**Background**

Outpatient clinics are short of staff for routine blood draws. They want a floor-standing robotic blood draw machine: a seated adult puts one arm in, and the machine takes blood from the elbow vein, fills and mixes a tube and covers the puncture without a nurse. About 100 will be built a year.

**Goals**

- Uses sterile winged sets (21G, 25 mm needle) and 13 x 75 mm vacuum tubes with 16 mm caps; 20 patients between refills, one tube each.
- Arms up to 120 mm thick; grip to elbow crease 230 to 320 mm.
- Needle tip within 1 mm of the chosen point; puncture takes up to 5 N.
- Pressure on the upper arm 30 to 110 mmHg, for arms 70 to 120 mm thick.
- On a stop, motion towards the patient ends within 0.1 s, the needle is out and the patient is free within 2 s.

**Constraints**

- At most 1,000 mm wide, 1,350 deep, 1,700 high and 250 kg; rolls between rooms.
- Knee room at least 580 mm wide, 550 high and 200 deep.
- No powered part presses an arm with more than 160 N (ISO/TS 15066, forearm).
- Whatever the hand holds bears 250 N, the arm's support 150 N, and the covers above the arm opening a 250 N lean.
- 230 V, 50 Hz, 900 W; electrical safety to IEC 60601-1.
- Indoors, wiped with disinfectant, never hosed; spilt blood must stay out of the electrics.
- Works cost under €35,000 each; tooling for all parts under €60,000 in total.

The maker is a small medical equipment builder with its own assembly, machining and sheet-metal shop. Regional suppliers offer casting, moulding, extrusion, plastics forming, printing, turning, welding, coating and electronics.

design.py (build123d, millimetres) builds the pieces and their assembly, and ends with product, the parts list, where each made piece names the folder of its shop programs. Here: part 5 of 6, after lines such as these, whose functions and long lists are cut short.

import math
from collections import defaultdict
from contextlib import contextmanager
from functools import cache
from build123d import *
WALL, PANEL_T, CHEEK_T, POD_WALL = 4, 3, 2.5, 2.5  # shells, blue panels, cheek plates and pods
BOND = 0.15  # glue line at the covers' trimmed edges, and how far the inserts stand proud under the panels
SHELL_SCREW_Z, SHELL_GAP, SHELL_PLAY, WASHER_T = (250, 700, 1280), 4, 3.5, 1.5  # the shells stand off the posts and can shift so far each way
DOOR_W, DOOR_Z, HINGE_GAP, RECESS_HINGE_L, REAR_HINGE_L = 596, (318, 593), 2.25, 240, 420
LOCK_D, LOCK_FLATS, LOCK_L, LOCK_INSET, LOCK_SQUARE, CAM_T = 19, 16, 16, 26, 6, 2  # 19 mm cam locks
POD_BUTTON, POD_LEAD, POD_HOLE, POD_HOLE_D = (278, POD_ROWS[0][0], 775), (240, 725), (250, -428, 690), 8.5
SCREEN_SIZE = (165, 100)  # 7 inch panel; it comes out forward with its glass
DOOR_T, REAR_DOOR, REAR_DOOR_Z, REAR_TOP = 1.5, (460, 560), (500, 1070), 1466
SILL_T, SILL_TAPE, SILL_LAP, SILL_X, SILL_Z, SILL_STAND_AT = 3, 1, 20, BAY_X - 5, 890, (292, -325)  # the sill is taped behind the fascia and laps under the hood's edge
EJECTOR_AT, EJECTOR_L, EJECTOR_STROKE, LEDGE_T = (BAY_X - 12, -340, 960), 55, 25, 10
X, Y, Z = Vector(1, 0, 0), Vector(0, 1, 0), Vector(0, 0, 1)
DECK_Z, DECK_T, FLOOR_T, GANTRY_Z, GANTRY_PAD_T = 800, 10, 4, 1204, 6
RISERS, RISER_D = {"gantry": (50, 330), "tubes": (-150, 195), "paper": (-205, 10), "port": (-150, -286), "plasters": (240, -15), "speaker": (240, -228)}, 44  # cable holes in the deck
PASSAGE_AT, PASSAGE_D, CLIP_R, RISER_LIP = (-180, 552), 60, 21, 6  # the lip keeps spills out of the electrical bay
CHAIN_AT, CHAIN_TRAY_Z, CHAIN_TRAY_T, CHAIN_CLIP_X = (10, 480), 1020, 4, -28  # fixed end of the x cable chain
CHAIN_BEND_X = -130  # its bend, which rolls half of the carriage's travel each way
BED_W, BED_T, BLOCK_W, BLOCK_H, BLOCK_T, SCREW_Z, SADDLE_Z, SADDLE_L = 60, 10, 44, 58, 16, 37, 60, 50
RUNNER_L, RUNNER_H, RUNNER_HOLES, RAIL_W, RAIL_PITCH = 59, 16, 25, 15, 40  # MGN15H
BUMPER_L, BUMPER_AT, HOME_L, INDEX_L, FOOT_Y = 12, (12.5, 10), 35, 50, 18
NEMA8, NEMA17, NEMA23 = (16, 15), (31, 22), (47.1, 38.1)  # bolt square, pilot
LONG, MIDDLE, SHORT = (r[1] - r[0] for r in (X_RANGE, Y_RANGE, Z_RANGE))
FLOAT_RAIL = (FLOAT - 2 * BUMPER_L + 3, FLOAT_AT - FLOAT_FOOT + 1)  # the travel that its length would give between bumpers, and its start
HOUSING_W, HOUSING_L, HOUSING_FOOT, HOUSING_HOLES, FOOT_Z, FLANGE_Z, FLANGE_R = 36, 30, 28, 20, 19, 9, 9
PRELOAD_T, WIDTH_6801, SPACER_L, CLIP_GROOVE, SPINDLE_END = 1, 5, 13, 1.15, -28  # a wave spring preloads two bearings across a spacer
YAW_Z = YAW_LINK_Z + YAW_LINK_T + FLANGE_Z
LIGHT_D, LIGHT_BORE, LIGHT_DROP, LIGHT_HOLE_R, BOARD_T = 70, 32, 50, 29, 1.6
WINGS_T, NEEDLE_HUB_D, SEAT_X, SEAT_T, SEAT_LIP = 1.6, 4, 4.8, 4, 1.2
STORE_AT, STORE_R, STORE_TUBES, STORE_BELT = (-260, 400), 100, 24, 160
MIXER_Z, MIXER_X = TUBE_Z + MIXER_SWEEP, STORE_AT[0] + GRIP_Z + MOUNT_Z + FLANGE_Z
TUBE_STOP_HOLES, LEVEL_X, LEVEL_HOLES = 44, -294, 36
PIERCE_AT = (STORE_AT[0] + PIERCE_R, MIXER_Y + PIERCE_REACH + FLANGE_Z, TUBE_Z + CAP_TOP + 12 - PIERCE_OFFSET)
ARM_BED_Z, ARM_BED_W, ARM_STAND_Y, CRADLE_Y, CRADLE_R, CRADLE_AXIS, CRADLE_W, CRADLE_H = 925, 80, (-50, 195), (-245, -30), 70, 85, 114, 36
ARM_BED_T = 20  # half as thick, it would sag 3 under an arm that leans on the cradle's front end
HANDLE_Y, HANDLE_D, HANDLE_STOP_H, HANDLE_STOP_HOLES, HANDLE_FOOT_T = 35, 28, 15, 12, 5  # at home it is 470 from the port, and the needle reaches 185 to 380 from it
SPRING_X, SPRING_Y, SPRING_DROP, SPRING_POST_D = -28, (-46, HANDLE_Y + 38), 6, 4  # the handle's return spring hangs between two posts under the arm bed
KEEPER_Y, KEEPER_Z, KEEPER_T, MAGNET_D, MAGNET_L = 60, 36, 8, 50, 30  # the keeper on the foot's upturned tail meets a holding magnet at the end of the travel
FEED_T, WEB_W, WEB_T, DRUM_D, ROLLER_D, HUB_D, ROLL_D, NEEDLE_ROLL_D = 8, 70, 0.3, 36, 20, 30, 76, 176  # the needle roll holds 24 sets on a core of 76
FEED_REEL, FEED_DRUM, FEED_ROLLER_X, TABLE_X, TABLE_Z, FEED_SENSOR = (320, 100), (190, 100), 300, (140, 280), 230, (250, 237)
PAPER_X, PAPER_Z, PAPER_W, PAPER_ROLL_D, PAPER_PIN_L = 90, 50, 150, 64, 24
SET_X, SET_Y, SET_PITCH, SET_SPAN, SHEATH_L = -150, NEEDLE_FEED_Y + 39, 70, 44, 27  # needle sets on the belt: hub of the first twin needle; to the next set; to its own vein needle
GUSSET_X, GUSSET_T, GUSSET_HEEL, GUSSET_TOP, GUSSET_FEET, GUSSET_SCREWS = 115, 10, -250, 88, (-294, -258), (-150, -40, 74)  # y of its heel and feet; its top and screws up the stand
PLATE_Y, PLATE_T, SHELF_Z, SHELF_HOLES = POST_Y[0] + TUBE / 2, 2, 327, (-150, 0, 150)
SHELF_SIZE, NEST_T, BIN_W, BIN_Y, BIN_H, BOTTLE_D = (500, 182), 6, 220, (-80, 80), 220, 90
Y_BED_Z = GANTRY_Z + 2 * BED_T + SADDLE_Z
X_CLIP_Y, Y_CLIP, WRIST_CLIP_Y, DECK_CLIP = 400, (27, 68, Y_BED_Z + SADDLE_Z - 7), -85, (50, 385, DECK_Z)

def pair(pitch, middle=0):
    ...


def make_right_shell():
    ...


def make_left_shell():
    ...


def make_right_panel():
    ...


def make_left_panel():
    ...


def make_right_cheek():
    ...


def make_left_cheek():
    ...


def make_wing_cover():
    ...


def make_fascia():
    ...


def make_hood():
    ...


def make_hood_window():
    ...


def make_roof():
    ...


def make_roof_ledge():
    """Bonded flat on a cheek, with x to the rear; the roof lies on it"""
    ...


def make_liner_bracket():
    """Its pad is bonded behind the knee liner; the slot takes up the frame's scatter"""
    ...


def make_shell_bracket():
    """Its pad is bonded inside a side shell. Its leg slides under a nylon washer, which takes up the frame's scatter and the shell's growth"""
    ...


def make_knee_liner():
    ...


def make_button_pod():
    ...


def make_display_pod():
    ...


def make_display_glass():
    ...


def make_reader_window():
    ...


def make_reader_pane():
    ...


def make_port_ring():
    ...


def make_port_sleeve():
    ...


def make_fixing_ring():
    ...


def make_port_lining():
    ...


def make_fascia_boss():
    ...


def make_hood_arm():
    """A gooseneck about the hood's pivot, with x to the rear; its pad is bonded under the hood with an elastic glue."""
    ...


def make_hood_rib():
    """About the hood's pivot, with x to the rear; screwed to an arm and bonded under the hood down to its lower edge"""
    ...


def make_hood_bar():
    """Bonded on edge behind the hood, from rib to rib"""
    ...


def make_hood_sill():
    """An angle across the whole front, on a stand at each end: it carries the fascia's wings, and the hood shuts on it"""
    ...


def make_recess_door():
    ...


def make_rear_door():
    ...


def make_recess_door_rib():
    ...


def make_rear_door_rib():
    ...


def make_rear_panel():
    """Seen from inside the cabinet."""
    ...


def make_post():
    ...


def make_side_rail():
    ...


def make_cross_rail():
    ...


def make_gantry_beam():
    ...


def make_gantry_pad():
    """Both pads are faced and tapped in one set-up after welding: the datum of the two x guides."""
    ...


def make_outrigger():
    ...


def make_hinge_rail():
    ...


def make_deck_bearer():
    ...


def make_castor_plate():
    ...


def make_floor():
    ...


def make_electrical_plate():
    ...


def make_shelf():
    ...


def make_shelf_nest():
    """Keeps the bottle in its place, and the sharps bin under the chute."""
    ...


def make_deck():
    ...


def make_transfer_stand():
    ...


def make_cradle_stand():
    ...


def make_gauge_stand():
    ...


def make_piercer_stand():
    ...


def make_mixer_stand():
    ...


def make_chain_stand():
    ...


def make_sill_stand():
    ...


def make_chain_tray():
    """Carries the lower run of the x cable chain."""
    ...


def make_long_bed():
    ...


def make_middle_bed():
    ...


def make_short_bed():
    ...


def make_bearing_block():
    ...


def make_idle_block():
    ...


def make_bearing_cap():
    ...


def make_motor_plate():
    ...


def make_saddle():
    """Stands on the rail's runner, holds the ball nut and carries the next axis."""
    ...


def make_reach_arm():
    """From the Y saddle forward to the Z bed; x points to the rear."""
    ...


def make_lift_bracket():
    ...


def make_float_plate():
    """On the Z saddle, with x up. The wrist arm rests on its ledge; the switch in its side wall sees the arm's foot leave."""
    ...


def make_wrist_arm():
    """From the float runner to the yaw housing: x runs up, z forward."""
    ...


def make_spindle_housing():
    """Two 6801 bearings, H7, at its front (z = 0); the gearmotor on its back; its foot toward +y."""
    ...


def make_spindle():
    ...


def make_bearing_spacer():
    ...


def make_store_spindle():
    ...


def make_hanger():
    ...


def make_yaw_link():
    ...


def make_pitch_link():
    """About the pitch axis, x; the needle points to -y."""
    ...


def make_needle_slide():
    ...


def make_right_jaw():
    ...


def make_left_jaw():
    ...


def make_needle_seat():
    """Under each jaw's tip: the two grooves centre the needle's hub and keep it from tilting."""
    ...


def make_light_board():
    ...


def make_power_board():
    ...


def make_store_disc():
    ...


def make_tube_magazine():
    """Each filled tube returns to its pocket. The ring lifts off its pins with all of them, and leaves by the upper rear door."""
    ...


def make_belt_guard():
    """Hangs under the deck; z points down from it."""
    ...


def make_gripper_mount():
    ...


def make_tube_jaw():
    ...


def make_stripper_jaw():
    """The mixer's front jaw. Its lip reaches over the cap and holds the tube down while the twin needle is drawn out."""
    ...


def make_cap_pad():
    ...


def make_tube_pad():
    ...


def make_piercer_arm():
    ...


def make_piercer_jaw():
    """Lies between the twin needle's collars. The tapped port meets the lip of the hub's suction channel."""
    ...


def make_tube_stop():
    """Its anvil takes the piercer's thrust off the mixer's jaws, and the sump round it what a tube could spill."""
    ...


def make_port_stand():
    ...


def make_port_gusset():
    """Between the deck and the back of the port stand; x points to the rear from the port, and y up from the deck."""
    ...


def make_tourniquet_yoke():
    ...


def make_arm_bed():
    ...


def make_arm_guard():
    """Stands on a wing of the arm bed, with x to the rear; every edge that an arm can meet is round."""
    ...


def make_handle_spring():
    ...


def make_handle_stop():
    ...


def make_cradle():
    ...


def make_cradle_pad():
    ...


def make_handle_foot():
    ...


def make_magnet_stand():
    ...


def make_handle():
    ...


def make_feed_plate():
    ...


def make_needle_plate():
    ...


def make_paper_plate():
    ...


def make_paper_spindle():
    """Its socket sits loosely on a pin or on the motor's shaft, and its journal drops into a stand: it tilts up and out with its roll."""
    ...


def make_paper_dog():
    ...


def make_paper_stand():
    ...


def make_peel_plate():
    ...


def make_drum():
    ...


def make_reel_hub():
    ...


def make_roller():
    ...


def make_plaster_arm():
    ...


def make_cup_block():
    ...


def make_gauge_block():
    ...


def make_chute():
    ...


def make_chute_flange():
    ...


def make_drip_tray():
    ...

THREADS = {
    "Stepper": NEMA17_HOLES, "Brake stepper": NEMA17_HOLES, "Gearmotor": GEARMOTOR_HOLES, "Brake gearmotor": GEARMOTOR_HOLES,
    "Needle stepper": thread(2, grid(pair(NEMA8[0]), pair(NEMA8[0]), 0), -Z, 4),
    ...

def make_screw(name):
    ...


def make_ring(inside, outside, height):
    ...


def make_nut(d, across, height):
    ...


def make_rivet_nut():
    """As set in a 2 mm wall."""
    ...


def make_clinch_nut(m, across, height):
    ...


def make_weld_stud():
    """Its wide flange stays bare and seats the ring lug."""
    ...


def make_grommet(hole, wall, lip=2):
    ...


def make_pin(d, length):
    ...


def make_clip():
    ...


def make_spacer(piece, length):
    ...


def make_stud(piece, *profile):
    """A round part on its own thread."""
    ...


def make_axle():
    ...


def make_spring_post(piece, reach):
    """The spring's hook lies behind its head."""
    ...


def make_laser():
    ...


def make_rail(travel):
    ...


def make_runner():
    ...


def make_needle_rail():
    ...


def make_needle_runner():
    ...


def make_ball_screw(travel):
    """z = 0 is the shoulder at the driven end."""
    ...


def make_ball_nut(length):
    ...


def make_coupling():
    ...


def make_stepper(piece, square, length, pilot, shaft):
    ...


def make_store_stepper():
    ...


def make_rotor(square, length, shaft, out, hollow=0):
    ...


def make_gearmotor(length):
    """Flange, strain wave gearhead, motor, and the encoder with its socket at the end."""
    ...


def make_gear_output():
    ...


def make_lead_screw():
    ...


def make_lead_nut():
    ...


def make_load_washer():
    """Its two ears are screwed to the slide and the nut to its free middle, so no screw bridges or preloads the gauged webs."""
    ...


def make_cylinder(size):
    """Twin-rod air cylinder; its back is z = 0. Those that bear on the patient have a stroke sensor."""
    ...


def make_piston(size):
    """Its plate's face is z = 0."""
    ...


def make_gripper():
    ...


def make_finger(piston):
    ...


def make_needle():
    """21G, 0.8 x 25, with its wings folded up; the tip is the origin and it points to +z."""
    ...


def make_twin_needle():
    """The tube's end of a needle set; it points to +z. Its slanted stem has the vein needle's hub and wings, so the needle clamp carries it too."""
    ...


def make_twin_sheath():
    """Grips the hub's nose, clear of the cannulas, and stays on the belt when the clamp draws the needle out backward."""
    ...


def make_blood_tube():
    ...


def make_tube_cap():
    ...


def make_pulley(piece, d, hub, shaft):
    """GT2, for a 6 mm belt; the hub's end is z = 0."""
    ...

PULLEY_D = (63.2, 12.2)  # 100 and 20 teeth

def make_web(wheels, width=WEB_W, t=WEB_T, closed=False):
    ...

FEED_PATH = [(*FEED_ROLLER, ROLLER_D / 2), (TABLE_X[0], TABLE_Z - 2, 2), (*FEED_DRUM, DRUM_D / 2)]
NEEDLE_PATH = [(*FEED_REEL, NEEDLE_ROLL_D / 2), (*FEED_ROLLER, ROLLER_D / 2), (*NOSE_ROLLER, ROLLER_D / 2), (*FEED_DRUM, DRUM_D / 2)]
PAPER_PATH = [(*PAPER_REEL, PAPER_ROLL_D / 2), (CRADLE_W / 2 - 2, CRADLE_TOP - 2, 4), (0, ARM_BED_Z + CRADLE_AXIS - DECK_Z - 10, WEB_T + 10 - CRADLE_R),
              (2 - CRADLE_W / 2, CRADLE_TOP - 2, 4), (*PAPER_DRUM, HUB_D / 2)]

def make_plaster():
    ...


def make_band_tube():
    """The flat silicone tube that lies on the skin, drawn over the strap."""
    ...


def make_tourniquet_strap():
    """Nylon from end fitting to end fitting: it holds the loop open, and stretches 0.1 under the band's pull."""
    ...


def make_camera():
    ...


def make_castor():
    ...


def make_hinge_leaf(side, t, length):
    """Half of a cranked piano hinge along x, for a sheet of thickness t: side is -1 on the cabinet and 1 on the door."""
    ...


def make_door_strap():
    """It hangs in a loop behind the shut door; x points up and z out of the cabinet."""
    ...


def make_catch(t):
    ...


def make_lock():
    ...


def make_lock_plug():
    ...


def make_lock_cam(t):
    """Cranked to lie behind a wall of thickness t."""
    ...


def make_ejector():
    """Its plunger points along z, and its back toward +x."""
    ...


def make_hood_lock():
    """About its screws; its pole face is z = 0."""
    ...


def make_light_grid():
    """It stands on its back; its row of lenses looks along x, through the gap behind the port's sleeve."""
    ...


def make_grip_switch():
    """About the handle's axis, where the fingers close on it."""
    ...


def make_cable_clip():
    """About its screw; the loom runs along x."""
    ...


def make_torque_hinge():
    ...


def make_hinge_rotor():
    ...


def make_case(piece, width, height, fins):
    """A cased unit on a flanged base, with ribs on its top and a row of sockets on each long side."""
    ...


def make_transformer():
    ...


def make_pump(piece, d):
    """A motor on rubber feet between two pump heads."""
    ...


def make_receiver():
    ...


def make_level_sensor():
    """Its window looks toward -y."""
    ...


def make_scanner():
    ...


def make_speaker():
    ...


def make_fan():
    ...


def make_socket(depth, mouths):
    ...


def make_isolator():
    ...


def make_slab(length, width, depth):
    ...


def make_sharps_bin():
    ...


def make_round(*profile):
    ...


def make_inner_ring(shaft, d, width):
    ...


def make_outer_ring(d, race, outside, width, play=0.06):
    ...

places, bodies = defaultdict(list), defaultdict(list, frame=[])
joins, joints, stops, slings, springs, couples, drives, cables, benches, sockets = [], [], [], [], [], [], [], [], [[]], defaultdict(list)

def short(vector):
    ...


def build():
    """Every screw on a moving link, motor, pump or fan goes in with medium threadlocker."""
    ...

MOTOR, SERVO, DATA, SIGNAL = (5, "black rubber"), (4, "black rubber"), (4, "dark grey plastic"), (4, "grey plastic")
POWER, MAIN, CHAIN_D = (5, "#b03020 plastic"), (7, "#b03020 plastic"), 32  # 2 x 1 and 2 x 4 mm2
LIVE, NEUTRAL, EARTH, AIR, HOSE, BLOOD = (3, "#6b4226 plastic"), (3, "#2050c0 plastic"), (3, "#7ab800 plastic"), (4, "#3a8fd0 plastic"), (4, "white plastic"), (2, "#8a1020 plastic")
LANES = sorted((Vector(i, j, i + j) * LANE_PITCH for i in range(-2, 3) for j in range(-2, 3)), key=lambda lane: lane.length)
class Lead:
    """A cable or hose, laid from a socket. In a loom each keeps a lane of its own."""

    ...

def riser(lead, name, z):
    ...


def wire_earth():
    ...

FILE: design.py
def wire_supply():
    for k, core in enumerate((LIVE, NEUTRAL)):
        Lead(core, "inlet").via(x=-160).plug("Transformer-1 a", "x")
        Lead(core, "Transformer-1 b").via(y=285 + 5 * k, z=320).plug("Power supply-1 a", "xy")
        Lead(core, "Transformer-1 b").via(y=295 + 5 * k).plug("Compressor-1 b", "xz")
    Lead(MAIN, "isolator").via(x=128, y=270).plug("Battery-1 b", "xz")
    Lead(MAIN, "isolator").via(z=345, y=230).plug("Power supply-1 a", "xy")
    Lead(SIGNAL, "Power supply-1 a").via(z=322, y=210).plug("Computer-1 b", "xy")
    Lead(SIGNAL, "board b").via(y=275).plug("Vacuum pump-1 a", "xz")
    for kind, unit, z in ((MAIN, "Safety relay-1 a", 340), (MAIN, "Power supply-1 a", 356), (SIGNAL, "Safety relay-1 a", 348)):
        Lead(kind, "board b").via(y=165, z=z).plug(unit, "y")
    for _ in range(2):
        Lead(SIGNAL, "board b").via(y=510).plug("fan", "xy")
    drivers = ("Stepper drive-1 b", "Stepper drive-2 b", "Stepper drive-3 b", "Servo drive-1 b")
    Lead(POWER, "board a").via(y=165, z=385).plug("Valve island-1 b", "xy")
    for driver, y in zip(drivers, (165, 175, 175, 182)):
        Lead(POWER, "board a").via(y=y).plug(driver, "xzy")
    Lead(POWER, "board a").via(y=170, z=345).plug("Computer-1 b", "xy")
    Lead(SIGNAL, "Computer-1 b").via(y=165, x=300).plug(drivers[3], "zxy")
    for a, b in zip(drivers, drivers[1:]):
        Lead(SIGNAL, a).via(y=135).plug(b, "xy")
    Lead(SIGNAL, drivers[0]).via(y=155).plug("Valve island-1 b", "zy")
    for k, unit in enumerate(("Valve island-1 b", *drivers)):  # the stop, by wire and past the computer
        Lead(SIGNAL, "Safety relay-1 a").via(y=218 + 5 * k, z=362).plug(unit, "xzy")
    Lead(SIGNAL, "Safety relay-1 b").via(y=205, z=312).plug("Computer-1 b", "xy")
    for y in (505, 512):
        Lead(DATA, "Computer-1 b").via(y=y).plug("data", "xz")
    Lead(AIR, "Compressor-1 b").via(y=280).plug("Air receiver-1 a", "x")
    Lead(AIR, "Air receiver-1 a").via(z=380).plug("Valve island-1 b", "xy")
    Lead(SIGNAL, "Vacuum pump-1 b").via(z=335).plug("Computer-1 b", "xy")
    Lead(HOSE, "Vacuum pump-1 a").via(y=290, z=374).plug("Valve island-1 b", "xy")


def wire_gantry():
    lanes, low, high = iter(LANES), CHAIN_TRAY_Z + CHAIN_TRAY_T + CLIP_R, Y_BED_Z - BED_T - CLIP_R
    side, level, bow = BED_W / 2 + CLIP_R, Y_BED_Z - BED_T / 2, Y_CLIP[2]

    def on_deck(kind, socket, **clear):
        return riser(Lead(kind, socket, lanes).via(**clear), "gantry", DECK_Z + CLIP_R)

    def on_x(lead):
        return lead.via(y=CHAIN_AT[1], z=low, x=CHAIN_BEND_X).loop("x", CHAIN_BEND_X, CHAIN_AT[1], high).via(x=side).to(side, 425, level).via(y=345)

    def on_y(lead):
        return on_x(lead).via(z=bow, x=95).loop("y", 95, 125, bow).via(x=Y_CLIP[0] + CLIP_R, y=35)

    def to_head(lead, x, y):
        return on_y(lead).via(z=1275, x=100).loop("head lift", x, y, YAW_Z + FOOT_Z - 9 + CLIP_R)

    def on_z(lead):
        return to_head(lead, 70, WRIST_CLIP_Y)

    def by_yaw_motor(lead):
        return on_z(lead).via(x=-32, z=1345, y=-145)

    def on_yaw(lead):
        return by_yaw_motor(lead).loop("yaw", -68, -165, 1255)

    for ends in ((("frame", (-40, CHAIN_AT[1], low), -X), ("frame", (CHAIN_BEND_X, CHAIN_AT[1], low), -X), ("x", (CHAIN_BEND_X, CHAIN_AT[1], high), X), ("x", (-22, CHAIN_AT[1], high), X)),
                 (("x", (95, 345, bow), X), ("y", (95, 125, bow), -X))):
        cables.append({"d": CHAIN_D, "finish": "black plastic", "through": [[body, short(p), short(w)] for body, p, w in ends]})
    on_yaw(on_deck(SERVO, "Stepper drive-2 a")).via(z=1222, y=-125, x=28).to(28, -65, 1200).plug("insertion")
    on_yaw(on_deck(SIGNAL, "Servo drive-1 a")).via(z=1222, y=-125, x=28).via(z=1200).plug("force")
    on_yaw(on_deck(SERVO, "Servo drive-1 a")).via(z=1222).plug("pitch", "yxz")
    on_yaw(on_deck(DATA, "Computer-1 a")).via(z=1235).plug("camera", "z")
    on_yaw(on_deck(SIGNAL, "Computer-1 a")).via(z=1235).plug("light", "z")
    on_yaw(on_deck(AIR, "Valve island-1 a")).via(z=1175).plug("needle clamp")
    on_z(on_deck(SERVO, "Servo drive-1 a")).via(x=-32).plug("yaw", "z")
    on_z(on_deck(SIGNAL, "Computer-1 a")).via(x=36, z=1345, y=-135).plug("laser")
    spray = Lead(HOSE, "bottle", lanes).via(z=600, x=PASSAGE_AT[0], y=35).via(z=PASSAGE_AT[1] + 14)
    by_yaw_motor(riser(spray, "gantry", DECK_Z + CLIP_R)).plug("spray")
    for _ in range(2):
        to_head(on_deck(AIR, "Valve island-1 a"), 100, -70).via(y=-100).plug("plaster press", "zx")
    to_head(on_deck(SIGNAL, "Computer-1 a"), 100, -70).via(y=-100).plug("plaster press sensor", "zx")
    to_head(on_deck(HOSE, "Valve island-1 a"), 115, -70).via(y=-90, z=1230, x=135).loop("plaster press", 135, -190, 1235).plug("cup", "z")
    on_y(on_deck(SIGNAL, "Safety relay-1 a", y=200)).via(z=1275, x=100).loop("z", 90, -55, 1310).plug("float switch", "x")
    on_y(on_deck(MOTOR, "Stepper drive-3 a")).via(z=1385, y=48, x=-47).plug("z", "zy")
    on_y(on_deck(SIGNAL, "Stepper drive-3 a")).plug("z home", "zy")
    on_x(on_deck(MOTOR, "Stepper drive-3 a")).via(z=1365, y=490, x=-47).plug("y", "zy")
    on_x(on_deck(SIGNAL, "Stepper drive-3 a")).via(z=1297).plug("y home", "y")
    riser(Lead(MOTOR, "Stepper drive-3 a", lanes), "gantry", 870).via(x=385, z=1246).plug("x", "x")
    riser(Lead(SIGNAL, "Stepper drive-3 a", lanes), "gantry", 870).via(x=385, z=1185, y=285).via(x=-280).plug("x home", "zy")

    def from_relay(row):
        return riser(Lead(SIGNAL, "Safety relay-1 " + row, lanes).via(y=200, x=130, z=300), "gantry", 870)

    from_relay("b").via(x=80).plug("magnet", "zy")
    from_relay("b").via(x=125, z=ARM_BED_Z + 32, y=190).loop("handle", 90, HANDLE_Y + 34, ARM_BED_Z + 32).plug("grip")
    riser(Lead(SIGNAL, "Computer-1 a", lanes), "gantry", 870).via(x=80).plug("handle home", "zy")
    from_relay("a").via(x=385, y=520).plug("upper door switch", "zx")
    Lead(SIGNAL, "Safety relay-1 b").via(y=200, z=400).via(y=520).plug("lower door switch", "xz")


def wire_tube_handling():
    lanes = iter(LANES)

    def up(kind, socket, z=830):
        return riser(Lead(kind, socket, lanes), "tubes", z)

    up(MOTOR, "Stepper drive-2 a").via(x=-388).plug("transfer", "yz")
    up(SIGNAL, "Stepper drive-2 a").via(x=-388, y=-25, z=1055).via(x=-280).plug("transfer home", "zy")
    up(MOTOR, "Stepper drive-2 a", 870).plug("store", "yx")
    Lead(SIGNAL, "Stepper drive-2 a").plug("store home", "yx")
    up(DATA, "Computer-1 a", 840).via(y=250).plug("scanner", "x")
    up(SERVO, "Servo drive-1 a").via(x=-66, y=60).via(z=MIXER_Z).plug("mixer", "xy")
    up(SERVO, "Servo drive-1 a", PIERCE_AT[2]).plug("pierce")
    up(DATA, "Computer-1 a").via(x=LEVEL_X + 20, y=60).plug("level")
    for _ in range(2):
        up(AIR, "Valve island-1 a").via(x=-120).loop("transfer", -200, 290, 1105).via(x=-220).plug("tube lift", "x")
    up(AIR, "Valve island-1 a").via(x=-120).loop("transfer", -190, 290, 1105).via(x=-210, z=1010).plug("tube grip")
    up(AIR, "Valve island-1 a").via(x=-200, y=70).plug("mixer grip")  # from under the gripper, so that it unwinds as the tube is inverted
    up(HOSE, "Valve island-1 a", 935).to(-165, 110, 935).plug("suction")
    Lead(BLOOD, "needle").via(x=-30).plug("blood")


def wire_front():
    lanes = iter(LANES)

    def forward(kind, socket, z=POD_LEAD[1]):
        return Lead(kind, socket, lanes).via(y=275, x=PASSAGE_AT[0], z=PASSAGE_AT[1]).via(y=PLATE_Y + 30).via(y=40, z=z)

    def up(kind, socket, name, z):
        return riser(forward(kind, socket).via(x=RISERS[name][0]), name, z)

    forward(SIGNAL, "Safety relay-1 a").via(y=-270, x=POD_LEAD[0]).via(y=-385).plug("right stop", "xz")
    forward(SIGNAL, "Safety relay-1 a").via(y=-220, x=-398, z=760).plug("left stop", "y")
    forward(DATA, "Computer-1 a").via(y=-220, x=-398, z=765).via(y=-455).plug("screen")
    forward(DATA, "Computer-1 a").via(y=-220).plug("reader")
    up(SIGNAL, "Computer-1 a", "speaker", 845).plug("speaker", "yx")
    up(SIGNAL, "Safety relay-1 b", "speaker", 880).via(x=EJECTOR_AT[0]).plug("ejector", "z")
    up(MOTOR, "Stepper drive-1 a", "port", 900).plug("needle feed", "z")
    up(SIGNAL, "Stepper drive-1 a", "port", 990).plug("needle feed sensor", "xz")
    up(MOTOR, "Stepper drive-1 a", "plasters", 900).plug("plaster feed", "z")
    up(SIGNAL, "Stepper drive-1 a", "plasters", 950).plug("plaster feed sensor", "z")
    up(MOTOR, "Stepper drive-1 a", "paper", 842).plug("paper", "y")
    up(AIR, "Valve island-1 b", "paper", 825).via(y=-100).via(x=-135, z=870, y=-125).plug("pierce grip")
    for kind, source, socket in ((AIR, "Valve island-1 b", "tourniquet"), (AIR, "Valve island-1 b", "tourniquet"), (SIGNAL, "Computer-1 a", "tourniquet sensor")):
        up(kind, source, "port", sockets[socket][0][1].Z).alone().via(y=GUSSET_HEEL + 8).plug(socket, "x")
    for name, x in zip(("port", "speaker"), pair(-2 * RISERS["port"][0])):
        up(SIGNAL, "Safety relay-1 b", name, 945).plug("hood lock", "x")
        up(SIGNAL, "Safety relay-1 b", name, 955).via(x=x).plug("light grid", "y")
    forward(SIGNAL, "Safety relay-1 b", 590).via(x=-310).plug("recess door switch", "z")
    forward(AIR, "Valve island-1 b", 590).plug("bottle", "yx")


def wiring():
    wire_supply()
    wire_earth()
    wire_gantry()
    wire_tube_handling()
    wire_front()
    return cables


# ---------------------------------------------------------------- the product
ALUMINIUM, STEEL, ACETAL, WHITE, BLUE = "aluminium 6061-T6", "mild steel S235", "acetal (POM)", "#f4f4f3 paint", "#0d9ddd paint"


def made(material, finish, *pieces):
    return {piece: {"folder": piece.lower().replace(" ", "_"), "material": material, "finish": finish} for piece in pieces}


def bought(piece, name, finish=None, material=None, grams=None, **more):
    words = {"bought": name, "finish": finish, "material": material, "grams": grams, "threads": THREADS.get(piece), **more}
    return {piece: {key: value for key, value in words.items() if value}}


def copies(piece, shape):
    return [place * shape for place in places[piece]]


if __name__ == "__main__":
    build()
    assembly = Compound(children=[
        *copies("Right shell", make_right_shell()),  # Right shell
        *copies("Left shell", make_left_shell()),  # Left shell
        *copies("Right cheek", make_right_cheek()),  # Right cheek
        *copies("Left cheek", make_left_cheek()),  # Left cheek
        *copies("Wing cover", make_wing_cover()),  # Wing cover
        *copies("Roof", make_roof()),  # Roof
        *copies("Roof ledge", make_roof_ledge()),  # Roof ledge
        *copies("Knee liner", make_knee_liner()),  # Knee liner
        *copies("Fascia boss", make_fascia_boss()),  # Fascia boss
        *copies("Fascia", make_fascia()),  # Fascia
        *copies("Hood", make_hood()),  # Hood
        *copies("Button pod", make_button_pod()),  # Button pod
        *copies("Display pod", make_display_pod()),  # Display pod
        *copies("Belt guard", make_belt_guard()),  # Belt guard
        *copies("Right panel", make_right_panel()),  # Right panel
        *copies("Left panel", make_left_panel()),  # Left panel
        *copies("Port ring", make_port_ring()),  # Port ring
        *copies("Port sleeve", make_port_sleeve()),  # Port sleeve
        *copies("Fixing ring", make_fixing_ring()),  # Fixing ring
        *copies("Shelf nest", make_shelf_nest()),  # Shelf nest
        *copies("Drip tray", make_drip_tray()),  # Drip tray
        *copies("Hood window", make_hood_window()),  # Hood window
        *copies("Display glass", make_display_glass()),  # Display glass
        *copies("Reader window", make_reader_window()),  # Reader window
        *copies("Reader pane", make_reader_pane()),  # Reader pane
        *copies("Port lining", make_port_lining()),  # Port lining
        *copies("Cradle pad", make_cradle_pad()),  # Cradle pad
        *copies("Recess door", make_recess_door()),  # Recess door
        *copies("Recess door rib", make_recess_door_rib()),  # Recess door rib
        *copies("Rear door", make_rear_door()),  # Rear door
        *copies("Rear door rib", make_rear_door_rib()),  # Rear door rib
        *copies("Rear panel", make_rear_panel()),  # Rear panel
        *copies("Post", make_post()),  # Post
        *copies("Side rail", make_side_rail()),  # Side rail
        *copies("Cross rail", make_cross_rail()),  # Cross rail
        *copies("Gantry beam", make_gantry_beam()),  # Gantry beam
        *copies("Gantry pad", make_gantry_pad()),  # Gantry pad
        *copies("Outrigger", make_outrigger()),  # Outrigger
        *copies("Hinge rail", make_hinge_rail()),  # Hinge rail
        *copies("Deck bearer", make_deck_bearer()),  # Deck bearer
        *copies("Castor plate", make_castor_plate()),  # Castor plate
        *copies("Floor", make_floor()),  # Floor
        *copies("Electrical plate", make_electrical_plate()),  # Electrical plate
        *copies("Shelf", make_shelf()),  # Shelf
        *copies("Liner bracket", make_liner_bracket()),  # Liner bracket
        *copies("Shell bracket", make_shell_bracket()),  # Shell bracket
        *copies("Deck", make_deck()),  # Deck
        *copies("Transfer stand", make_transfer_stand()),  # Transfer stand
        *copies("Cradle stand", make_cradle_stand()),  # Cradle stand
        *copies("Gauge stand", make_gauge_stand()),  # Gauge stand
        *copies("Piercer stand", make_piercer_stand()),  # Piercer stand
        *copies("Mixer stand", make_mixer_stand()),  # Mixer stand
        *copies("Chain stand", make_chain_stand()),  # Chain stand
        *copies("Sill stand", make_sill_stand()),  # Sill stand
        *copies("Chain tray", make_chain_tray()),  # Chain tray
        *copies("Magnet stand", make_magnet_stand()),  # Magnet stand
        *copies("Long bed", make_long_bed()),  # Long bed
        *copies("Middle bed", make_middle_bed()),  # Middle bed
        *copies("Short bed", make_short_bed()),  # Short bed
        *copies("Lift bracket", make_lift_bracket()),  # Lift bracket
        *copies("Reach arm", make_reach_arm()),  # Reach arm
        *copies("Right jaw", make_right_jaw()),  # Right jaw
        *copies("Left jaw", make_left_jaw()),  # Left jaw
        *copies("Hood arm", make_hood_arm()),  # Hood arm
        *copies("Hood rib", make_hood_rib()),  # Hood rib
        *copies("Hood bar", make_hood_bar()),  # Hood bar
        *copies("Hood sill", make_hood_sill()),  # Hood sill
        *copies("Handle stop", make_handle_stop()),  # Handle stop
        *copies("Needle slide", make_needle_slide()),  # Needle slide
        *copies("Store disc", make_store_disc()),  # Store disc
        *copies("Gripper mount", make_gripper_mount()),  # Gripper mount
        *copies("Tube jaw", make_tube_jaw()),  # Tube jaw
        *copies("Stripper jaw", make_stripper_jaw()),  # Stripper jaw
        *copies("Piercer arm", make_piercer_arm()),  # Piercer arm
        *copies("Piercer jaw", make_piercer_jaw()),  # Piercer jaw
        *copies("Tourniquet yoke", make_tourniquet_yoke()),  # Tourniquet yoke

        *copies("Handle foot", make_handle_foot()),  # Handle foot
        *copies("Drum", make_drum()),  # Drum
        *copies("Cup block", make_cup_block()),  # Cup block
        *copies("Plaster arm", make_plaster_arm()),  # Plaster arm
        *copies("Bearing block", make_bearing_block()),  # Bearing block
        *copies("Idle block", make_idle_block()),  # Idle block
        *copies("Bearing cap", make_bearing_cap()),  # Bearing cap
        *copies("Motor plate", make_motor_plate()),  # Motor plate
        *copies("Saddle", make_saddle()),  # Saddle
        *copies("Float plate", make_float_plate()),  # Float plate
        *copies("Wrist arm", make_wrist_arm()),  # Wrist arm
        *copies("Spindle housing", make_spindle_housing()),  # Spindle housing
        *copies("Hanger", make_hanger()),  # Hanger
        *copies("Yaw link", make_yaw_link()),  # Yaw link
        *copies("Pitch link", make_pitch_link()),  # Pitch link
        *copies("Arm bed", make_arm_bed()),  # Arm bed
        *copies("Feed plate", make_feed_plate()),  # Feed plate
        *copies("Needle plate", make_needle_plate()),  # Needle plate
        *copies("Paper plate", make_paper_plate()),  # Paper plate
        *copies("Paper spindle", make_paper_spindle()),  # Paper spindle
        *copies("Paper stand", make_paper_stand()),  # Paper stand
        *copies("Paper dog", make_paper_dog()),  # Paper dog
        *copies("Port stand", make_port_stand()),  # Port stand
        *copies("Port gusset", make_port_gusset()),  # Port gusset
        *copies("Tube stop", make_tube_stop()),  # Tube stop
        *copies("Spindle", make_spindle()),  # Spindle
        *copies("Store spindle", make_store_spindle()),  # Store spindle
        *copies("Bearing spacer", make_bearing_spacer()),  # Bearing spacer
        *copies("Handle", make_handle()),  # Handle
        *copies("Handle spring", make_handle_spring()),  # Handle spring
        *copies("Needle seat", make_needle_seat()),  # Needle seat
        *copies("Peel plate", make_peel_plate()),  # Peel plate
        *copies("Chute", make_chute()),  # Chute
        *copies("Chute flange", make_chute_flange()),  # Chute flange
        *copies("Tube magazine", make_tube_magazine()),  # Tube magazine
        *copies("Cradle", make_cradle()),  # Cradle
        *copies("Arm guard", make_arm_guard()),  # Arm guard
        *copies("Reel hub", make_reel_hub()),  # Reel hub
        *copies("Roller", make_roller()),  # Roller
        *copies("Gauge block", make_gauge_block()),  # Gauge block
        *copies("Cap pad", make_cap_pad()),  # Cap pad
        *copies("Tube pad", make_tube_pad()),  # Tube pad
        *copies("Light board", make_light_board()),  # Light board
        *copies("Power board", make_power_board()),  # Power board
        *copies("Long rail", make_rail(LONG)),  # Long rail
        *copies("Long runner", make_runner()),  # Long runner
        *copies("Long ball screw", make_ball_screw(LONG)),  # Long ball screw
        *copies("Long ball nut", make_ball_nut(40)),  # Long ball nut
        *copies("Middle rail", make_rail(MIDDLE)),  # Middle rail
        *copies("Middle runner", make_runner()),  # Middle runner
        *copies("Middle ball screw", make_ball_screw(MIDDLE)),  # Middle ball screw
        *copies("Middle ball nut", make_ball_nut(40)),  # Middle ball nut
        *copies("Short rail", make_rail(SHORT)),  # Short rail
        *copies("Short runner", make_runner()),  # Short runner
        *copies("Short ball screw", make_ball_screw(SHORT)),  # Short ball screw
        *copies("Short ball nut", make_ball_nut(21)),  # Short ball nut
        *copies("Float rail", make_rail(FLOAT_RAIL[0])),  # Float rail
        *copies("Float runner", make_runner()),  # Float runner
        *copies("Needle rail", make_needle_rail()),  # Needle rail
        *copies("Needle runner", make_needle_runner()),  # Needle runner
        *copies("Outer ring 608", make_outer_ring(12.5, 18, 22, 7)),  # Outer ring 608
        *copies("Inner ring 608", make_inner_ring(8, 12.5, 7)),  # Inner ring 608
        *copies("Outer ring 6801", make_outer_ring(14.9, 19, 21, WIDTH_6801)),  # Outer ring 6801
        *copies("Inner ring 6801", make_inner_ring(12, 14.9, WIDTH_6801)),  # Inner ring 6801
        *copies("Lock nut", make_nut(8, 13, 4)),  # Lock nut
        *copies("Clip", make_clip()),  # Clip
        *copies("Preload spring", make_ring(16, 20.8, PRELOAD_T)),  # Preload spring
        *copies("Datum pin", make_pin(3, 10)),  # Datum pin
        *copies("Magazine pin", make_pin(5, 16)),  # Magazine pin
        *copies("Paper pin", make_pin(5, PAPER_PIN_L)),  # Paper pin
        *copies("Wave washer", make_ring(8.4, 15, 0.5)),  # Wave washer
        *copies("Wide washer", make_ring(4.3, 20, WASHER_T)),  # Wide washer
        *copies("Insert", make_round((3, 0), (4, 0), (4, -4), (3, -4))),  # Insert
        *copies("Bearing nut", make_nut(8, 14, 6.5)),  # Bearing nut
        *copies("Rivet nut", make_rivet_nut()),  # Rivet nut
        *copies("Clinch nut M3", make_clinch_nut(3, 6.3, 1.5)),  # Clinch nut M3
        *copies("Clinch nut M4", make_clinch_nut(4, 7.9, 2)),  # Clinch nut M4
        *copies("Weld stud", make_weld_stud()),  # Weld stud
        *copies("Panel stud", make_weld_stud()),  # Panel stud
        *copies("Deck grommet", make_grommet(RISER_D, DECK_T, RISER_LIP)),  # Deck grommet
        *copies("Plate grommet", make_grommet(PASSAGE_D, PLATE_T)),  # Plate grommet
        *copies("Coupling", make_coupling()),  # Coupling
        *copies("Bumper", make_stud("Bumper", (0, 0), (8, 0), (8, BUMPER_L), (0, BUMPER_L))),  # Bumper
        *copies("Home switch", make_round((0, 0), (8, 0), (8, -HOME_L), (0, -HOME_L))),  # Home switch
        *copies("Index switch", make_round((0, 0), (8, 0), (8, -INDEX_L), (0, -INDEX_L))),  # Index switch
        *copies("Stepper", make_stepper("Stepper", 42, 60, NEMA17[1], 5)),  # Stepper
        *copies("Stepper rotor", make_rotor(42, 60, 5, 24)),  # Stepper rotor
        *copies("Brake stepper", make_stepper("Brake stepper", 42, 85, NEMA17[1], 5)),  # Brake stepper
        *copies("Brake stepper rotor", make_rotor(42, 85, 5, 24)),  # Brake stepper rotor
        *copies("Store stepper", make_store_stepper()),  # Store stepper
        *copies("Store rotor", make_rotor(57, 76, 6.35, 30)),  # Store rotor
        *copies("Needle stepper", make_stepper("Needle stepper", 20, 30, NEMA8[1], 6)),  # Needle stepper
        *copies("Needle rotor", make_rotor(20, 30, 6, 3, hollow=3.54)),  # Needle rotor
        *copies("Lead screw", make_lead_screw()),  # Lead screw
        *copies("Lead nut", make_lead_nut()),  # Lead nut
        *copies("Load washer", make_load_washer()),  # Load washer
        *copies("Gearmotor", make_gearmotor(66)),  # Gearmotor
        *copies("Gear output", make_gear_output()),  # Gear output
        *copies("Brake gearmotor", make_gearmotor(80)),  # Brake gearmotor
        *copies("Brake gear output", make_gear_output()),  # Brake gear output
        *copies("Long cylinder", make_cylinder("Long")),  # Long cylinder
        *copies("Long piston", make_piston("Long")),  # Long piston
        *copies("Press cylinder", make_cylinder("Press")),  # Press cylinder
        *copies("Press piston", make_piston("Press")),  # Press piston
        *copies("Tourniquet cylinder", make_cylinder("Tourniquet")),  # Tourniquet cylinder
        *copies("Tourniquet piston", make_piston("Tourniquet")),  # Tourniquet piston
        *copies("Gripper", make_gripper()),  # Gripper
        *copies("Piston finger", make_finger(True)),  # Piston finger
        *copies("Mate finger", make_finger(False)),  # Mate finger
        *copies("Needle", make_needle()),  # Needle
        *copies("Twin needle", make_twin_needle()),  # Twin needle
        *copies("Twin sheath", make_twin_sheath()),  # Twin sheath
        *copies("Needle sheath", make_round((2.4, 0), (NEEDLE_HUB_D, 0), (NEEDLE_HUB_D, SHEATH_L), (0, SHEATH_L), (0, SHEATH_L - 1), (2.4, SHEATH_L - 1))),  # Needle sheath
        *copies("Hose barb", make_stud("Hose barb", (0, 0), (5, 0), (5, 3), (2.5, 3), (2.5, 6), (3.2, 6), (2.2, 8), (0, 8))),  # Hose barb
        *copies("Blood tube", make_blood_tube()),  # Blood tube
        *copies("Tube cap", make_tube_cap()),  # Tube cap
        *copies("Large pulley", make_pulley("Large pulley", PULLEY_D[0], 24, 10)),  # Large pulley
        *copies("Small pulley", make_pulley("Small pulley", PULLEY_D[1], 16, 6.35)),  # Small pulley
        *copies("Belt", make_web([(0, 0, PULLEY_D[0] / 2), (STORE_BELT, 0, PULLEY_D[1] / 2)], 6, 0.6, closed=True)),  # Belt
        *copies("Axle", make_axle()),  # Axle
        *copies("Needle roll", make_ring(HUB_D - 0.2, NEEDLE_ROLL_D, WEB_W)),  # Needle roll
        *copies("Plaster roll", make_ring(HUB_D - 0.2, ROLL_D, WEB_W)),  # Plaster roll
        *copies("Paper roll", make_ring(HUB_D - 0.2, PAPER_ROLL_D, PAPER_W)),  # Paper roll
        *copies("Needle belt", make_web(NEEDLE_PATH)),  # Needle belt
        *copies("Plaster tape", make_web([(*FEED_REEL, ROLL_D / 2), *FEED_PATH])),  # Plaster tape
        *copies("Arm paper", make_web(PAPER_PATH, PAPER_W)),  # Arm paper
        *copies("Plaster", make_plaster()),  # Plaster
        *copies("Fibre sensor", make_stud("Fibre sensor", (0, 0), (8, 0), (8, 3), (5, 3), (5, 12), (0, 12))),  # Fibre sensor
        *copies("Plaster sensor", make_stud("Plaster sensor", (0, -50), (3, -50), (3, 0), (8, 0), (8, 3), (5, 3), (5, 12), (0, 12))),  # Plaster sensor
        *copies("Level sensor", make_level_sensor()),  # Level sensor
        *copies("Holding magnet", make_stud("Holding magnet", (0, 0), (MAGNET_D, 0), (MAGNET_D, MAGNET_L), (0, MAGNET_L))),  # Holding magnet
        *copies("Magnet keeper", make_stud("Magnet keeper", (0, 0), (MAGNET_D, 0), (MAGNET_D, KEEPER_T), (0, KEEPER_T))),  # Magnet keeper
        *copies("Long spring post", make_spring_post("Long spring post", RUNNER_H + ARM_BED_T + SPRING_DROP)),  # Long spring post
        *copies("Short spring post", make_spring_post("Short spring post", SPRING_DROP)),  # Short spring post
        *copies("Grip switch", make_grip_switch()),  # Grip switch
        *copies("Light grid sender", make_light_grid()),  # Light grid sender
        *copies("Light grid receiver", make_light_grid()),  # Light grid receiver
        *copies("Suction cup", make_stud("Suction cup", (0, 0), (10, 0), (10, 8), (18, 11), (11, 14), (18, 17), (11, 20), (20, 24), (17, 24), (0, 20))),  # Suction cup
        *copies("Band tube", make_band_tube()),  # Band tube
        *copies("Tourniquet strap", make_tourniquet_strap()),  # Tourniquet strap
        *copies("Camera", make_camera()),  # Camera
        *copies("Nozzle", make_stud("Nozzle", (0, 0), (9, 0), (9, 6), (6, 6), (6, 56), (9, 56), (9, 66), (3, 70), (0, 70))),  # Nozzle
        *copies("Laser", make_laser()),  # Laser
        *copies("Light spacer", make_spacer("Light spacer", LIGHT_DROP)),  # Light spacer
        *copies("Board spacer", make_spacer("Board spacer", 10)),  # Board spacer
        *copies("Castor", make_castor()),  # Castor
        *copies("Recess door hinge", make_hinge_leaf(-1, WALL, RECESS_HINGE_L)),  # Recess door hinge
        *copies("Recess door leaf", make_hinge_leaf(1, DOOR_T, RECESS_HINGE_L)),  # Recess door leaf
        *copies("Rear door hinge", make_hinge_leaf(-1, DOOR_T, REAR_HINGE_L)),  # Rear door hinge
        *copies("Rear door leaf", make_hinge_leaf(1, DOOR_T, REAR_HINGE_L)),  # Rear door leaf
        *copies("Recess catch", make_catch(WALL)),  # Recess catch
        *copies("Rear catch", make_catch(DOOR_T)),  # Rear catch
        *copies("Door strap", make_door_strap()),  # Door strap
        *copies("Strap nut", make_nut(4, 7, 3.2)),  # Strap nut
        *copies("Lock barrel", make_lock()),  # Lock barrel
        *copies("Lock plug", make_lock_plug()),  # Lock plug
        *copies("Barrel nut", make_nut(LOCK_D, 22, 3)),  # Barrel nut
        *copies("Recess cam", make_lock_cam(WALL)),  # Recess cam
        *copies("Rear cam", make_lock_cam(DOOR_T)),  # Rear cam
        *copies("Hood ejector", make_ejector()),  # Hood ejector
        *copies("Ejector plunger", make_round((0, 6), (8, 6), (8, -10 - EJECTOR_STROKE), (14, -10 - EJECTOR_STROKE), (14, -14 - EJECTOR_STROKE), (0, -14 - EJECTOR_STROKE))),  # Ejector plunger
        *copies("Hood lock", make_hood_lock()),  # Hood lock
        *copies("Lock armature", make_slab(40, 30, SILL_T + SILL_TAPE - BOND)),  # Lock armature
        *copies("Sill tape", make_slab(SILL_X - 104, 19, SILL_TAPE)),  # Sill tape
        *copies("Cable clip", make_cable_clip()),  # Cable clip
        *copies("Earth stud", make_stud("Earth stud", (0, 0), (10, 0), (10, 2), (7, 2), (7, 8), (4, 8), (4, 12), (0, 12))),  # Earth stud
        *copies("Knob", make_stud("Knob", (0, 0), (12, 0), (12, 8), (24, 12), (24, 15), (20, 17), (0, 17))),  # Knob
        *copies("Torque hinge", make_torque_hinge()),  # Torque hinge
        *copies("Hinge rotor", make_hinge_rotor()),  # Hinge rotor
        *copies("Stop button", make_stud("Stop button", (0, -18), (19, -18), (19, 0), (28, 0), (28, 1), (25, 2.5), (20, 2.5), (20, 1), (18, 1), (18, 3), (14, 3), (13, 2), (0, 2))),  # Stop button
        *copies("Button nut", make_nut(22, 25, 3)),  # Button nut
        *copies("Screen", make_slab(*SCREEN_SIZE, 5)),  # Screen
        *copies("Code reader", make_slab(86, 38, 26)),  # Code reader
        *copies("Tube scanner", make_scanner()),  # Tube scanner
        *copies("Speaker", make_speaker()),  # Speaker
        *copies("Fan", make_fan()),  # Fan
        *copies("Mains inlet", make_socket(40, [(24, 16, 12), (20, 12, -13)])),  # Mains inlet
        *copies("Battery isolator", make_isolator()),  # Battery isolator
        *copies("Data sockets", make_socket(28, [(14, 12, 10), (13, 6, -11)])),  # Data sockets
        *copies("Stepper drive", make_case("Stepper drive", 100, 40, 9)),  # Stepper drive
        *copies("Servo drive", make_case("Servo drive", 100, 40, 9)),  # Servo drive
        *copies("Computer", make_case("Computer", 160, 70, 16)),  # Computer
        *copies("Valve island", make_case("Valve island", 80, 60, 11)),  # Valve island
        *copies("Power supply", make_case("Power supply", 115, 50, 0)),  # Power supply
        *copies("Safety relay", make_case("Safety relay", 45, 100, 0)),  # Safety relay
        *copies("Battery", make_case("Battery", 130, 100, 0)),  # Battery
        *copies("Transformer", make_transformer()),  # Transformer
        *copies("Compressor", make_pump("Compressor", 110)),  # Compressor
        *copies("Vacuum pump", make_pump("Vacuum pump", 44)),  # Vacuum pump
        *copies("Air receiver", make_receiver()),  # Air receiver
        *copies("Sharps bin", make_sharps_bin()),  # Sharps bin
        *copies("Bottle", make_round((0, 0), (84, 0), (BOTTLE_D, 5), (BOTTLE_D, 150), (36, 185), (36, 192), (42, 192), (42, 210), (0, 210))),  # Bottle
        *copies("Button screw M4x6", make_screw("Button screw M4x6")),  # Button screw M4x6
        *copies("Button screw M4x8", make_screw("Button screw M4x8")),  # Button screw M4x8
        *copies("Button screw M4x10", make_screw("Button screw M4x10")),  # Button screw M4x10
        *copies("Button screw M4x12", make_screw("Button screw M4x12")),  # Button screw M4x12
        *copies("Button screw M4x20", make_screw("Button screw M4x20")),  # Button screw M4x20
        *copies("Cap screw M2x5", make_screw("Cap screw M2x5")),  # Cap screw M2x5
        *copies("Cap screw M2x6", make_screw("Cap screw M2x6")),  # Cap screw M2x6
        *copies("Cap screw M2x8", make_screw("Cap screw M2x8")),  # Cap screw M2x8
        *copies("Cap screw M2x10", make_screw("Cap screw M2x10")),  # Cap screw M2x10
        *copies("Cap screw M3x6", make_screw("Cap screw M3x6")),  # Cap screw M3x6
        *copies("Cap screw M3x8", make_screw("Cap screw M3x8")),  # Cap screw M3x8
        *copies("Cap screw M3x10", make_screw("Cap screw M3x10")),  # Cap screw M3x10
        *copies("Cap screw M3x12", make_screw("Cap screw M3x12")),  # Cap screw M3x12
        *copies("Cap screw M3x14", make_screw("Cap screw M3x14")),  # Cap screw M3x14
        *copies("Cap screw M3x16", make_screw("Cap screw M3x16")),  # Cap screw M3x16
        *copies("Cap screw M3x25", make_screw("Cap screw M3x25")),  # Cap screw M3x25
        *copies("Cap screw M3x40", make_screw("Cap screw M3x40")),  # Cap screw M3x40
        *copies("Cap screw M4x12", make_screw("Cap screw M4x12")),  # Cap screw M4x12
        *copies("Cap screw M4x16", make_screw("Cap screw M4x16")),  # Cap screw M4x16
        *copies("Cap screw M4x20", make_screw("Cap screw M4x20")),  # Cap screw M4x20
        *copies("Cap screw M4x30", make_screw("Cap screw M4x30")),  # Cap screw M4x30
        *copies("Cap screw M4x65", make_screw("Cap screw M4x65")),  # Cap screw M4x65
        *copies("Cap screw M5x30", make_screw("Cap screw M5x30")),  # Cap screw M5x30
        *copies("Cap screw M6x12", make_screw("Cap screw M6x12")),  # Cap screw M6x12
        *copies("Set screw M3x4", make_screw("Set screw M3x4")),  # Set screw M3x4
        *copies("Set screw M4x6", make_screw("Set screw M4x6")),  # Set screw M4x6
        *copies("Set screw M4x12", make_screw("Set screw M4x12")),  # Set screw M4x12
        *copies("Sunk screw M2x8", make_screw("Sunk screw M2x8")),  # Sunk screw M2x8
        *copies("Sunk screw M3x6", make_screw("Sunk screw M3x6")),  # Sunk screw M3x6
        *copies("Sunk screw M3x10", make_screw("Sunk screw M3x10")),  # Sunk screw M3x10
        *copies("Sunk screw M3x12", make_screw("Sunk screw M3x12")),  # Sunk screw M3x12
        *copies("Sunk screw M4x12", make_screw("Sunk screw M4x12")),  # Sunk screw M4x12
        *copies("Sunk screw M4x16", make_screw("Sunk screw M4x16")),  # Sunk screw M4x16
        *copies("Sunk screw M4x20", make_screw("Sunk screw M4x20")),  # Sunk screw M4x20
        *copies("Sunk screw M4x25", make_screw("Sunk screw M4x25")),  # Sunk screw M4x25
        *copies("Sunk screw M4x30", make_screw("Sunk screw M4x30")),  # Sunk screw M4x30
        *copies("Sunk screw M6x16", make_screw("Sunk screw M6x16")),  # Sunk screw M6x16
    ])

    product = {
        "name": "MagicNurse venous blood collection robot",
        "yearly": 100,
        "pieces": {
            **made("ABS V0", WHITE, "Right shell", "Left shell", "Right cheek", "Left cheek", "Wing cover", "Roof", "Knee liner"),
            **made("ABS V0", "white plastic", "Fascia boss", "Roof ledge", "Hood rib", "Hood bar"),
            **made("ABS V0", "#e9e8e6 paint", "Fascia"),
            **made("ABS V0", "#e4e2e4 paint", "Hood"),
            **made("PA12", WHITE, "Button pod", "Display pod"),
            **made("PA12", "white plastic", "Belt guard"),
            **made("aluminium 5052-H32", BLUE, "Right panel", "Left panel"),
            **made("ABS", BLUE, "Port ring"),
            **made("ABS", "white plastic", "Port sleeve", "Fixing ring", "Shelf nest"),
            **made("PP", "white plastic", "Drip tray"),
            **made("PC", "#4b4646 plastic", "Hood window"),
            **made("acrylic", "#3c3b40 plastic", "Display glass", "Reader window"),
            **made("acrylic", "#9a8a8c plastic", "Reader pane"),
            **made("foam", "#4a2d78 plastic", "Port lining"),
            **made("silicone", "#4a2d78 plastic", "Cradle pad"),
            **made("steel DC01", WHITE, "Recess door", "Rear door", "Rear panel"),
            **made(STEEL, WHITE, "Recess door rib", "Rear door rib"),
            **made(STEEL, "dark grey paint", "Post", "Side rail", "Cross rail", "Gantry beam", "Gantry pad", "Hinge rail", "Deck bearer", "Outrigger", "Castor plate"),
            **made("galvanised steel DX51D", "zinc steel", "Floor", "Electrical plate", "Shelf", "Liner bracket", "Shell bracket"),
            **made(ALUMINIUM, "anodised aluminium", "Deck", "Transfer stand", "Cradle stand", "Gauge stand", "Piercer stand", "Mixer stand", "Chain stand", "Sill stand", "Long bed", "Middle bed",
                   "Short bed", "Lift bracket", "Reach arm", "Right jaw", "Left jaw", "Hood arm", "Handle stop", "Needle slide", "Store disc", "Gripper mount",
                   "Tube jaw", "Stripper jaw", "Piercer jaw", "Tourniquet yoke", "Magnet stand", "Drum", "Paper dog", "Cup block", "Chain tray"),
            **made(ALUMINIUM, "black anodised aluminium", "Bearing block", "Idle block", "Bearing cap", "Motor plate", "Saddle", "Wrist arm", "Spindle housing", "Hanger", "Yaw link",
                   "Pitch link", "Float plate", "Arm bed", "Feed plate", "Needle plate", "Paper plate", "Port gusset"),
            **made("aluminium 5052-H32", "black anodised aluminium", "Port stand", "Hood sill", "Piercer arm", "Plaster arm"),
            **made("stainless steel 303", "stainless steel", "Spindle", "Store spindle", "Bearing spacer", "Handle"),
            **made("stainless steel 430", "stainless steel", "Handle foot"),
            **made("stainless steel 304", "stainless steel", "Needle seat", "Handle spring", "Peel plate", "Chute", "Chute flange"),
            **made(ACETAL, "white plastic", "Tube magazine", "Tube stop", "Cradle", "Arm guard", "Paper spindle", "Paper stand", "Reel hub", "Roller", "Gauge block"),
            **made("rubber NBR", "black rubber", "Cap pad", "Tube pad"),
            **made("FR4", "green plastic", "Light board", "Power board"),
            **bought("Long rail", "linear guide MGN15H, rail 421", "steel", "steel", 446),
            **bought("Long runner", "linear guide MGN15H, rail 421", "steel", "steel", 92),
            **bought("Long ball screw", "ball screw 12 x 20, 467 long, with preloaded nut 24 / 40", "steel", "steel", 352),
            **bought("Long ball nut", "ball screw 12 x 20, 467 long, with preloaded nut 24 / 40", "steel", "steel", 160),
            **bought("Middle rail", "linear guide MGN15H, rail 231", "steel", "steel", 245),
            **bought("Middle runner", "linear guide MGN15H, rail 231", "steel", "steel", 92),
            **bought("Middle ball screw", "ball screw 12 x 20, 277 long, with preloaded nut 24 / 40", "steel", "steel", 200),
            **bought("Middle ball nut", "ball screw 12 x 20, 277 long, with preloaded nut 24 / 40", "steel", "steel", 160),
            **bought("Short rail", "linear guide MGN15H, rail 171", "steel", "steel", 181),
            **bought("Short runner", "linear guide MGN15H, rail 171", "steel", "steel", 92),
            **bought("Short ball screw", "ball screw 12 x 5, 217 long, with preloaded nut 24 / 40", "steel", "steel", 152),
            **bought("Short ball nut", "ball screw 12 x 5, 217 long, with preloaded nut 24 / 40", "steel", "steel", 115),
            **bought("Float rail", "linear guide MGN15H, rail 100", "steel", "steel", 106),
            **bought("Float runner", "linear guide MGN15H, rail 100", "steel", "steel", 92),
            **bought("Needle rail", "linear guide MGN7C, rail 85", "steel", "steel", 19),
            **bought("Needle runner", "linear guide MGN7C, rail 85", "steel", "steel", 10),
            **bought("Outer ring 608", "BEARING 608"),
            **bought("Inner ring 608", "BEARING 608"),
            **bought("Outer ring 6801", "BEARING 6801"),
            **bought("Inner ring 6801", "BEARING 6801"),
            **bought("Lock nut", "ISO4035 M8x1"),
            **bought("Clip", "DIN6799 9"),
            **bought("Datum pin", "ISO2338 3x10"),
            **bought("Magazine pin", "ISO2338 5x16"),
            **bought("Paper pin", "ISO2338 5x24"),
            **bought("Preload spring", "wave spring 16 x 20.8 x 0.3, 50 N at 1, free 2.2", "steel", "spring steel", 0.3),
            **bought("Wave washer", "wave spring 8.4 x 15 x 0.15, 12 N at 0.5, free 1.5", "steel", "spring steel", 0.2),
            **bought("Wide washer", "nylon washer 4.3 x 20 x 1.5", "white plastic", "PA6", 0.5),
            **bought("Insert", "INSERT M3x4"),
            **bought("Bearing nut", "self-locking bearing nut M8 x 1", "steel", "steel", 6),
            **bought("Rivet nut", "rivet nut M4, knurled, thin sunk head, grip 0.5 to 2.5", "zinc steel", "steel", 1.2, set=True),
            **bought("Clinch nut M3", "CLINCH M3"),
            **bought("Clinch nut M4", "CLINCH M4"),
            **bought("Weld stud", "earth weld stud M4 x 12, flange 13, with ring lug, lock washer and nut", "steel", "mild steel S235", 3),
            **bought("Panel stud", "aluminium earth weld stud M4 x 12, flange 13, with ring lug, lock washer and nut", "aluminium", "aluminium 5052-H32", 2),
            **bought("Deck grommet", "cable grommet for a 44 hole in 10", "black rubber", "rubber", 6),
            **bought("Plate grommet", "cable grommet for a 60 hole in 2", "black rubber", "rubber", 4),
            **bought("Coupling", "clamp coupling 19 x 25, bores 5 and 6", "aluminium", "aluminium", 18),
            **bought("Bumper", "nylon buffer 8 x 12 on an M3 stud", "black plastic", "PA6", 2),
            **bought("Home switch", "inductive proximity sensor M8 x 1 x 35 with side cable, 24 V, 3 mm on all metals", "steel", "steel", 10),
            **bought("Index switch", "inductive proximity sensor M8 x 1 x 50, 24 V, 3 mm on all metals", "steel", "steel", 16),
            **bought("Stepper", "NEMA 17 closed-loop stepper motor 24 V 1.5 A 0.4 N m with 1000-line encoder", "black paint", "steel", 330),
            **bought("Stepper rotor", "NEMA 17 closed-loop stepper motor 24 V 1.5 A 0.4 N m with 1000-line encoder", "steel", "steel", 70),
            **bought("Brake stepper", "NEMA 17 closed-loop stepper motor 24 V 1.5 A 0.4 N m with 1000-line encoder and power-off brake", "black paint", "steel", 480),
            **bought("Brake stepper rotor", "NEMA 17 closed-loop stepper motor 24 V 1.5 A 0.4 N m with 1000-line encoder and power-off brake", "steel", "steel", 90),
            **bought("Store stepper", "NEMA 23 stepper motor 24 V 2.8 A 1.26 N m", "black paint", "steel", 800),
            **bought("Store rotor", "NEMA 23 stepper motor 24 V 2.8 A 1.26 N m", "steel", "steel", 150),
            **bought("Needle stepper", "NEMA 8 hollow-shaft stepper motor 24 V 0.6 A 18 mN m with encoder", "black paint", "steel", 52),
            **bought("Needle rotor", "NEMA 8 hollow-shaft stepper motor 24 V 0.6 A 18 mN m with encoder", "steel", "steel", 8),
            **bought("Lead screw", "lead screw 3.5 x 2 with flanged nut", "stainless steel", "stainless steel", 7),
            **bought("Lead nut", "lead screw 3.5 x 2 with flanged nut", "brass", "brass", 7),
            **bought("Load washer", "through-hole flexure load cell 50 N, tension and compression, with two ears and a tapped middle", "stainless steel", "stainless steel", 8),
            **bought("Gearmotor", "servo gear motor 22 mm 24 V 20 W with backlash-free strain wave gearbox 100:1 and multi-turn absolute encoder", "black paint", "steel", 180),
            **bought("Gear output", "servo gear motor 22 mm 24 V 20 W with backlash-free strain wave gearbox 100:1 and multi-turn absolute encoder", "steel", "steel", 14),
            **bought("Brake gearmotor", "servo gear motor 22 mm 24 V 20 W with backlash-free strain wave gearbox 100:1 and multi-turn absolute encoder and power-off brake", "black paint", "steel", 205),
            **bought("Brake gear output", "servo gear motor 22 mm 24 V 20 W with backlash-free strain wave gearbox 100:1 and multi-turn absolute encoder and power-off brake", "steel", "steel", 14),
            **bought("Long cylinder", "twin-rod air cylinder 10 x 50", "aluminium", "aluminium", 175),
            **bought("Long piston", "twin-rod air cylinder 10 x 50", "steel", "steel", 60),
            **bought("Press cylinder", "twin-rod air cylinder 6 x 50, from 1.5 bar, with stroke sensor", "aluminium", "aluminium", 118),
            **bought("Press piston", "twin-rod air cylinder 6 x 50, from 1.5 bar, with stroke sensor", "steel", "steel", 32),
            **bought("Tourniquet cylinder", "twin-rod air cylinder 6 x 100, from 1.5 bar, with stroke sensor", "aluminium", "aluminium", 180),
            **bought("Tourniquet piston", "twin-rod air cylinder 6 x 100, from 1.5 bar, with stroke sensor", "steel", "steel", 42),
            **bought("Gripper", "parallel gripper air cylinder 10 x 6, single acting, with rack and pinion", "aluminium", "aluminium", 32),
            **bought("Piston finger", "parallel gripper air cylinder 10 x 6, single acting, with rack and pinion", "steel", "steel", 6),
            **bought("Mate finger", "parallel gripper air cylinder 10 x 6, single acting, with rack and pinion", "steel", "steel", 5),
            **bought("Needle", "winged needle 21G 0.8 x 25 of a single-use blood collection set with 400 of hose", "stainless steel", "PVC", 1, prop=True),
            **bought("Twin needle", "twin stopper needle of the set in its push-on sheath: blood cannula in a rubber sleeve, suction cannula behind a hydrophobic membrane", "stainless steel", "PC", 2, prop=True),
            **bought("Needle sheath", "sterile sheath of the winged needle", "white plastic", "PVC", 0.2),
            **bought("Twin sheath", "twin stopper needle of the set in its push-on sheath: blood cannula in a rubber sleeve, suction cannula behind a hydrophobic membrane", "white plastic", "PVC", 0.4, prop=True),
            **bought("Hose barb", "hose barb M3 for 4 mm hose", "brass", "brass", 1),
            **bought("Blood tube", "vacuum blood tube 13 x 75", "clear", "PET", 4, prop=True),
            **bought("Tube cap", "vacuum blood tube 13 x 75", "#8a5bb8 plastic", "HDPE", 2, prop=True),
            **bought("Large pulley", "timing pulley GT2, 100 teeth, bore 10", "aluminium", "aluminium", 80),
            **bought("Small pulley", "timing pulley GT2, 20 teeth, bore 6.35", "aluminium", "aluminium", 6),
            **bought("Belt", "timing belt GT2, 6 wide, 444 long", "black rubber", "rubber", 4),
            **bought("Axle", "shoulder screw ISO 7379 8 x 60, M6", "steel", "steel", 31),
            **bought("Needle roll", "roll of 24 sterile needle sets belted crosswise, on a core of 76", "#cfe3ee plastic", "card", 250),
            **bought("Plaster roll", "roll of plasters on backing tape", "#e8dcc4 plastic", "card", 150),
            **bought("Paper roll", "roll of arm paper", "white plastic", "card", 225),
            **bought("Needle belt", "needle carrier tape 70 wide", "#cfe3ee plastic", "card", 7, flexible=True),
            **bought("Plaster tape", "plaster backing tape 70 wide", "#e8dcc4 plastic", "card", 7, flexible=True),
            **bought("Arm paper", "arm paper 150 wide, with a liquid-tight back", "white plastic", "card", 12, flexible=True),
            **bought("Plaster", "plaster 20 x 60", "#d9a679 plastic", "fabric", 0.5, prop=True),
            **bought("Fibre sensor", "fibre-optic sensor head M4", "steel", "steel", 4),
            **bought("Plaster sensor", "side-view reflective fibre-optic sensor head M4, sleeve 3 x 42", "steel", "steel", 6),
            **bought("Level sensor", "optical line sensor 64 mm for the fill level of a tube, USB 5 V", "black plastic", "PA6", 70),
            **bought("Holding magnet", "holding electromagnet 50 x 30, 24 V 9 W, 600 N on its keeper plate, with contact sensor", "zinc steel", "steel", 380),
            **bought("Magnet keeper", "keeper plate 50 x 8 of the holding electromagnet, tapped M4", "zinc steel", "steel", 123),
            **bought("Long spring post", "spring anchor post M4, 6 x 47", "stainless steel", "stainless steel", 10),
            **bought("Short spring post", "spring anchor post M4, 6 x 11", "stainless steel", "stainless steel", 2),
            **bought("Grip switch", "sealed self-adhesive ribbon switch 14 x 80, 24 V, 3 N, four wires", "dark grey plastic", "PVC", 5),
            **bought("Light grid sender", "sender of a safety light grid 120 high, 14 mm resolution, 24 V 1 W", "#e2b714 plastic", "PA6", 78),
            **bought("Light grid receiver", "receiver of a safety light grid 120 high, 14 mm resolution, 24 V 1 W", "#e2b714 plastic", "PA6", 78),
            **bought("Suction cup", "bellows suction cup 20 on an M5 stud, with side port", "#3a6fb0 plastic", "aluminium", 6),
            **bought("Band tube", "flat silicone tourniquet tube, latex-free, 25 wide on a nylon strap 20 x 0.8 with M4 end fittings", "#d9b46a plastic", "silicone", 18),
            **bought("Tourniquet strap", "flat silicone tourniquet tube, latex-free, 25 wide on a nylon strap 20 x 0.8 with M4 end fittings", "white plastic", "PA6", 14),
            **bought("Camera", "near-infrared USB 3 camera 5 V 2 W with 12 mm C-mount lens", "black paint", "aluminium", 110),
            **bought("Nozzle", "spray nozzle M5, 30 degree cone", "stainless steel", "stainless steel", 16),
            **bought("Laser", "red spot laser 5 V 1 mW on an M5 ball mount", "black paint", "aluminium", 10),
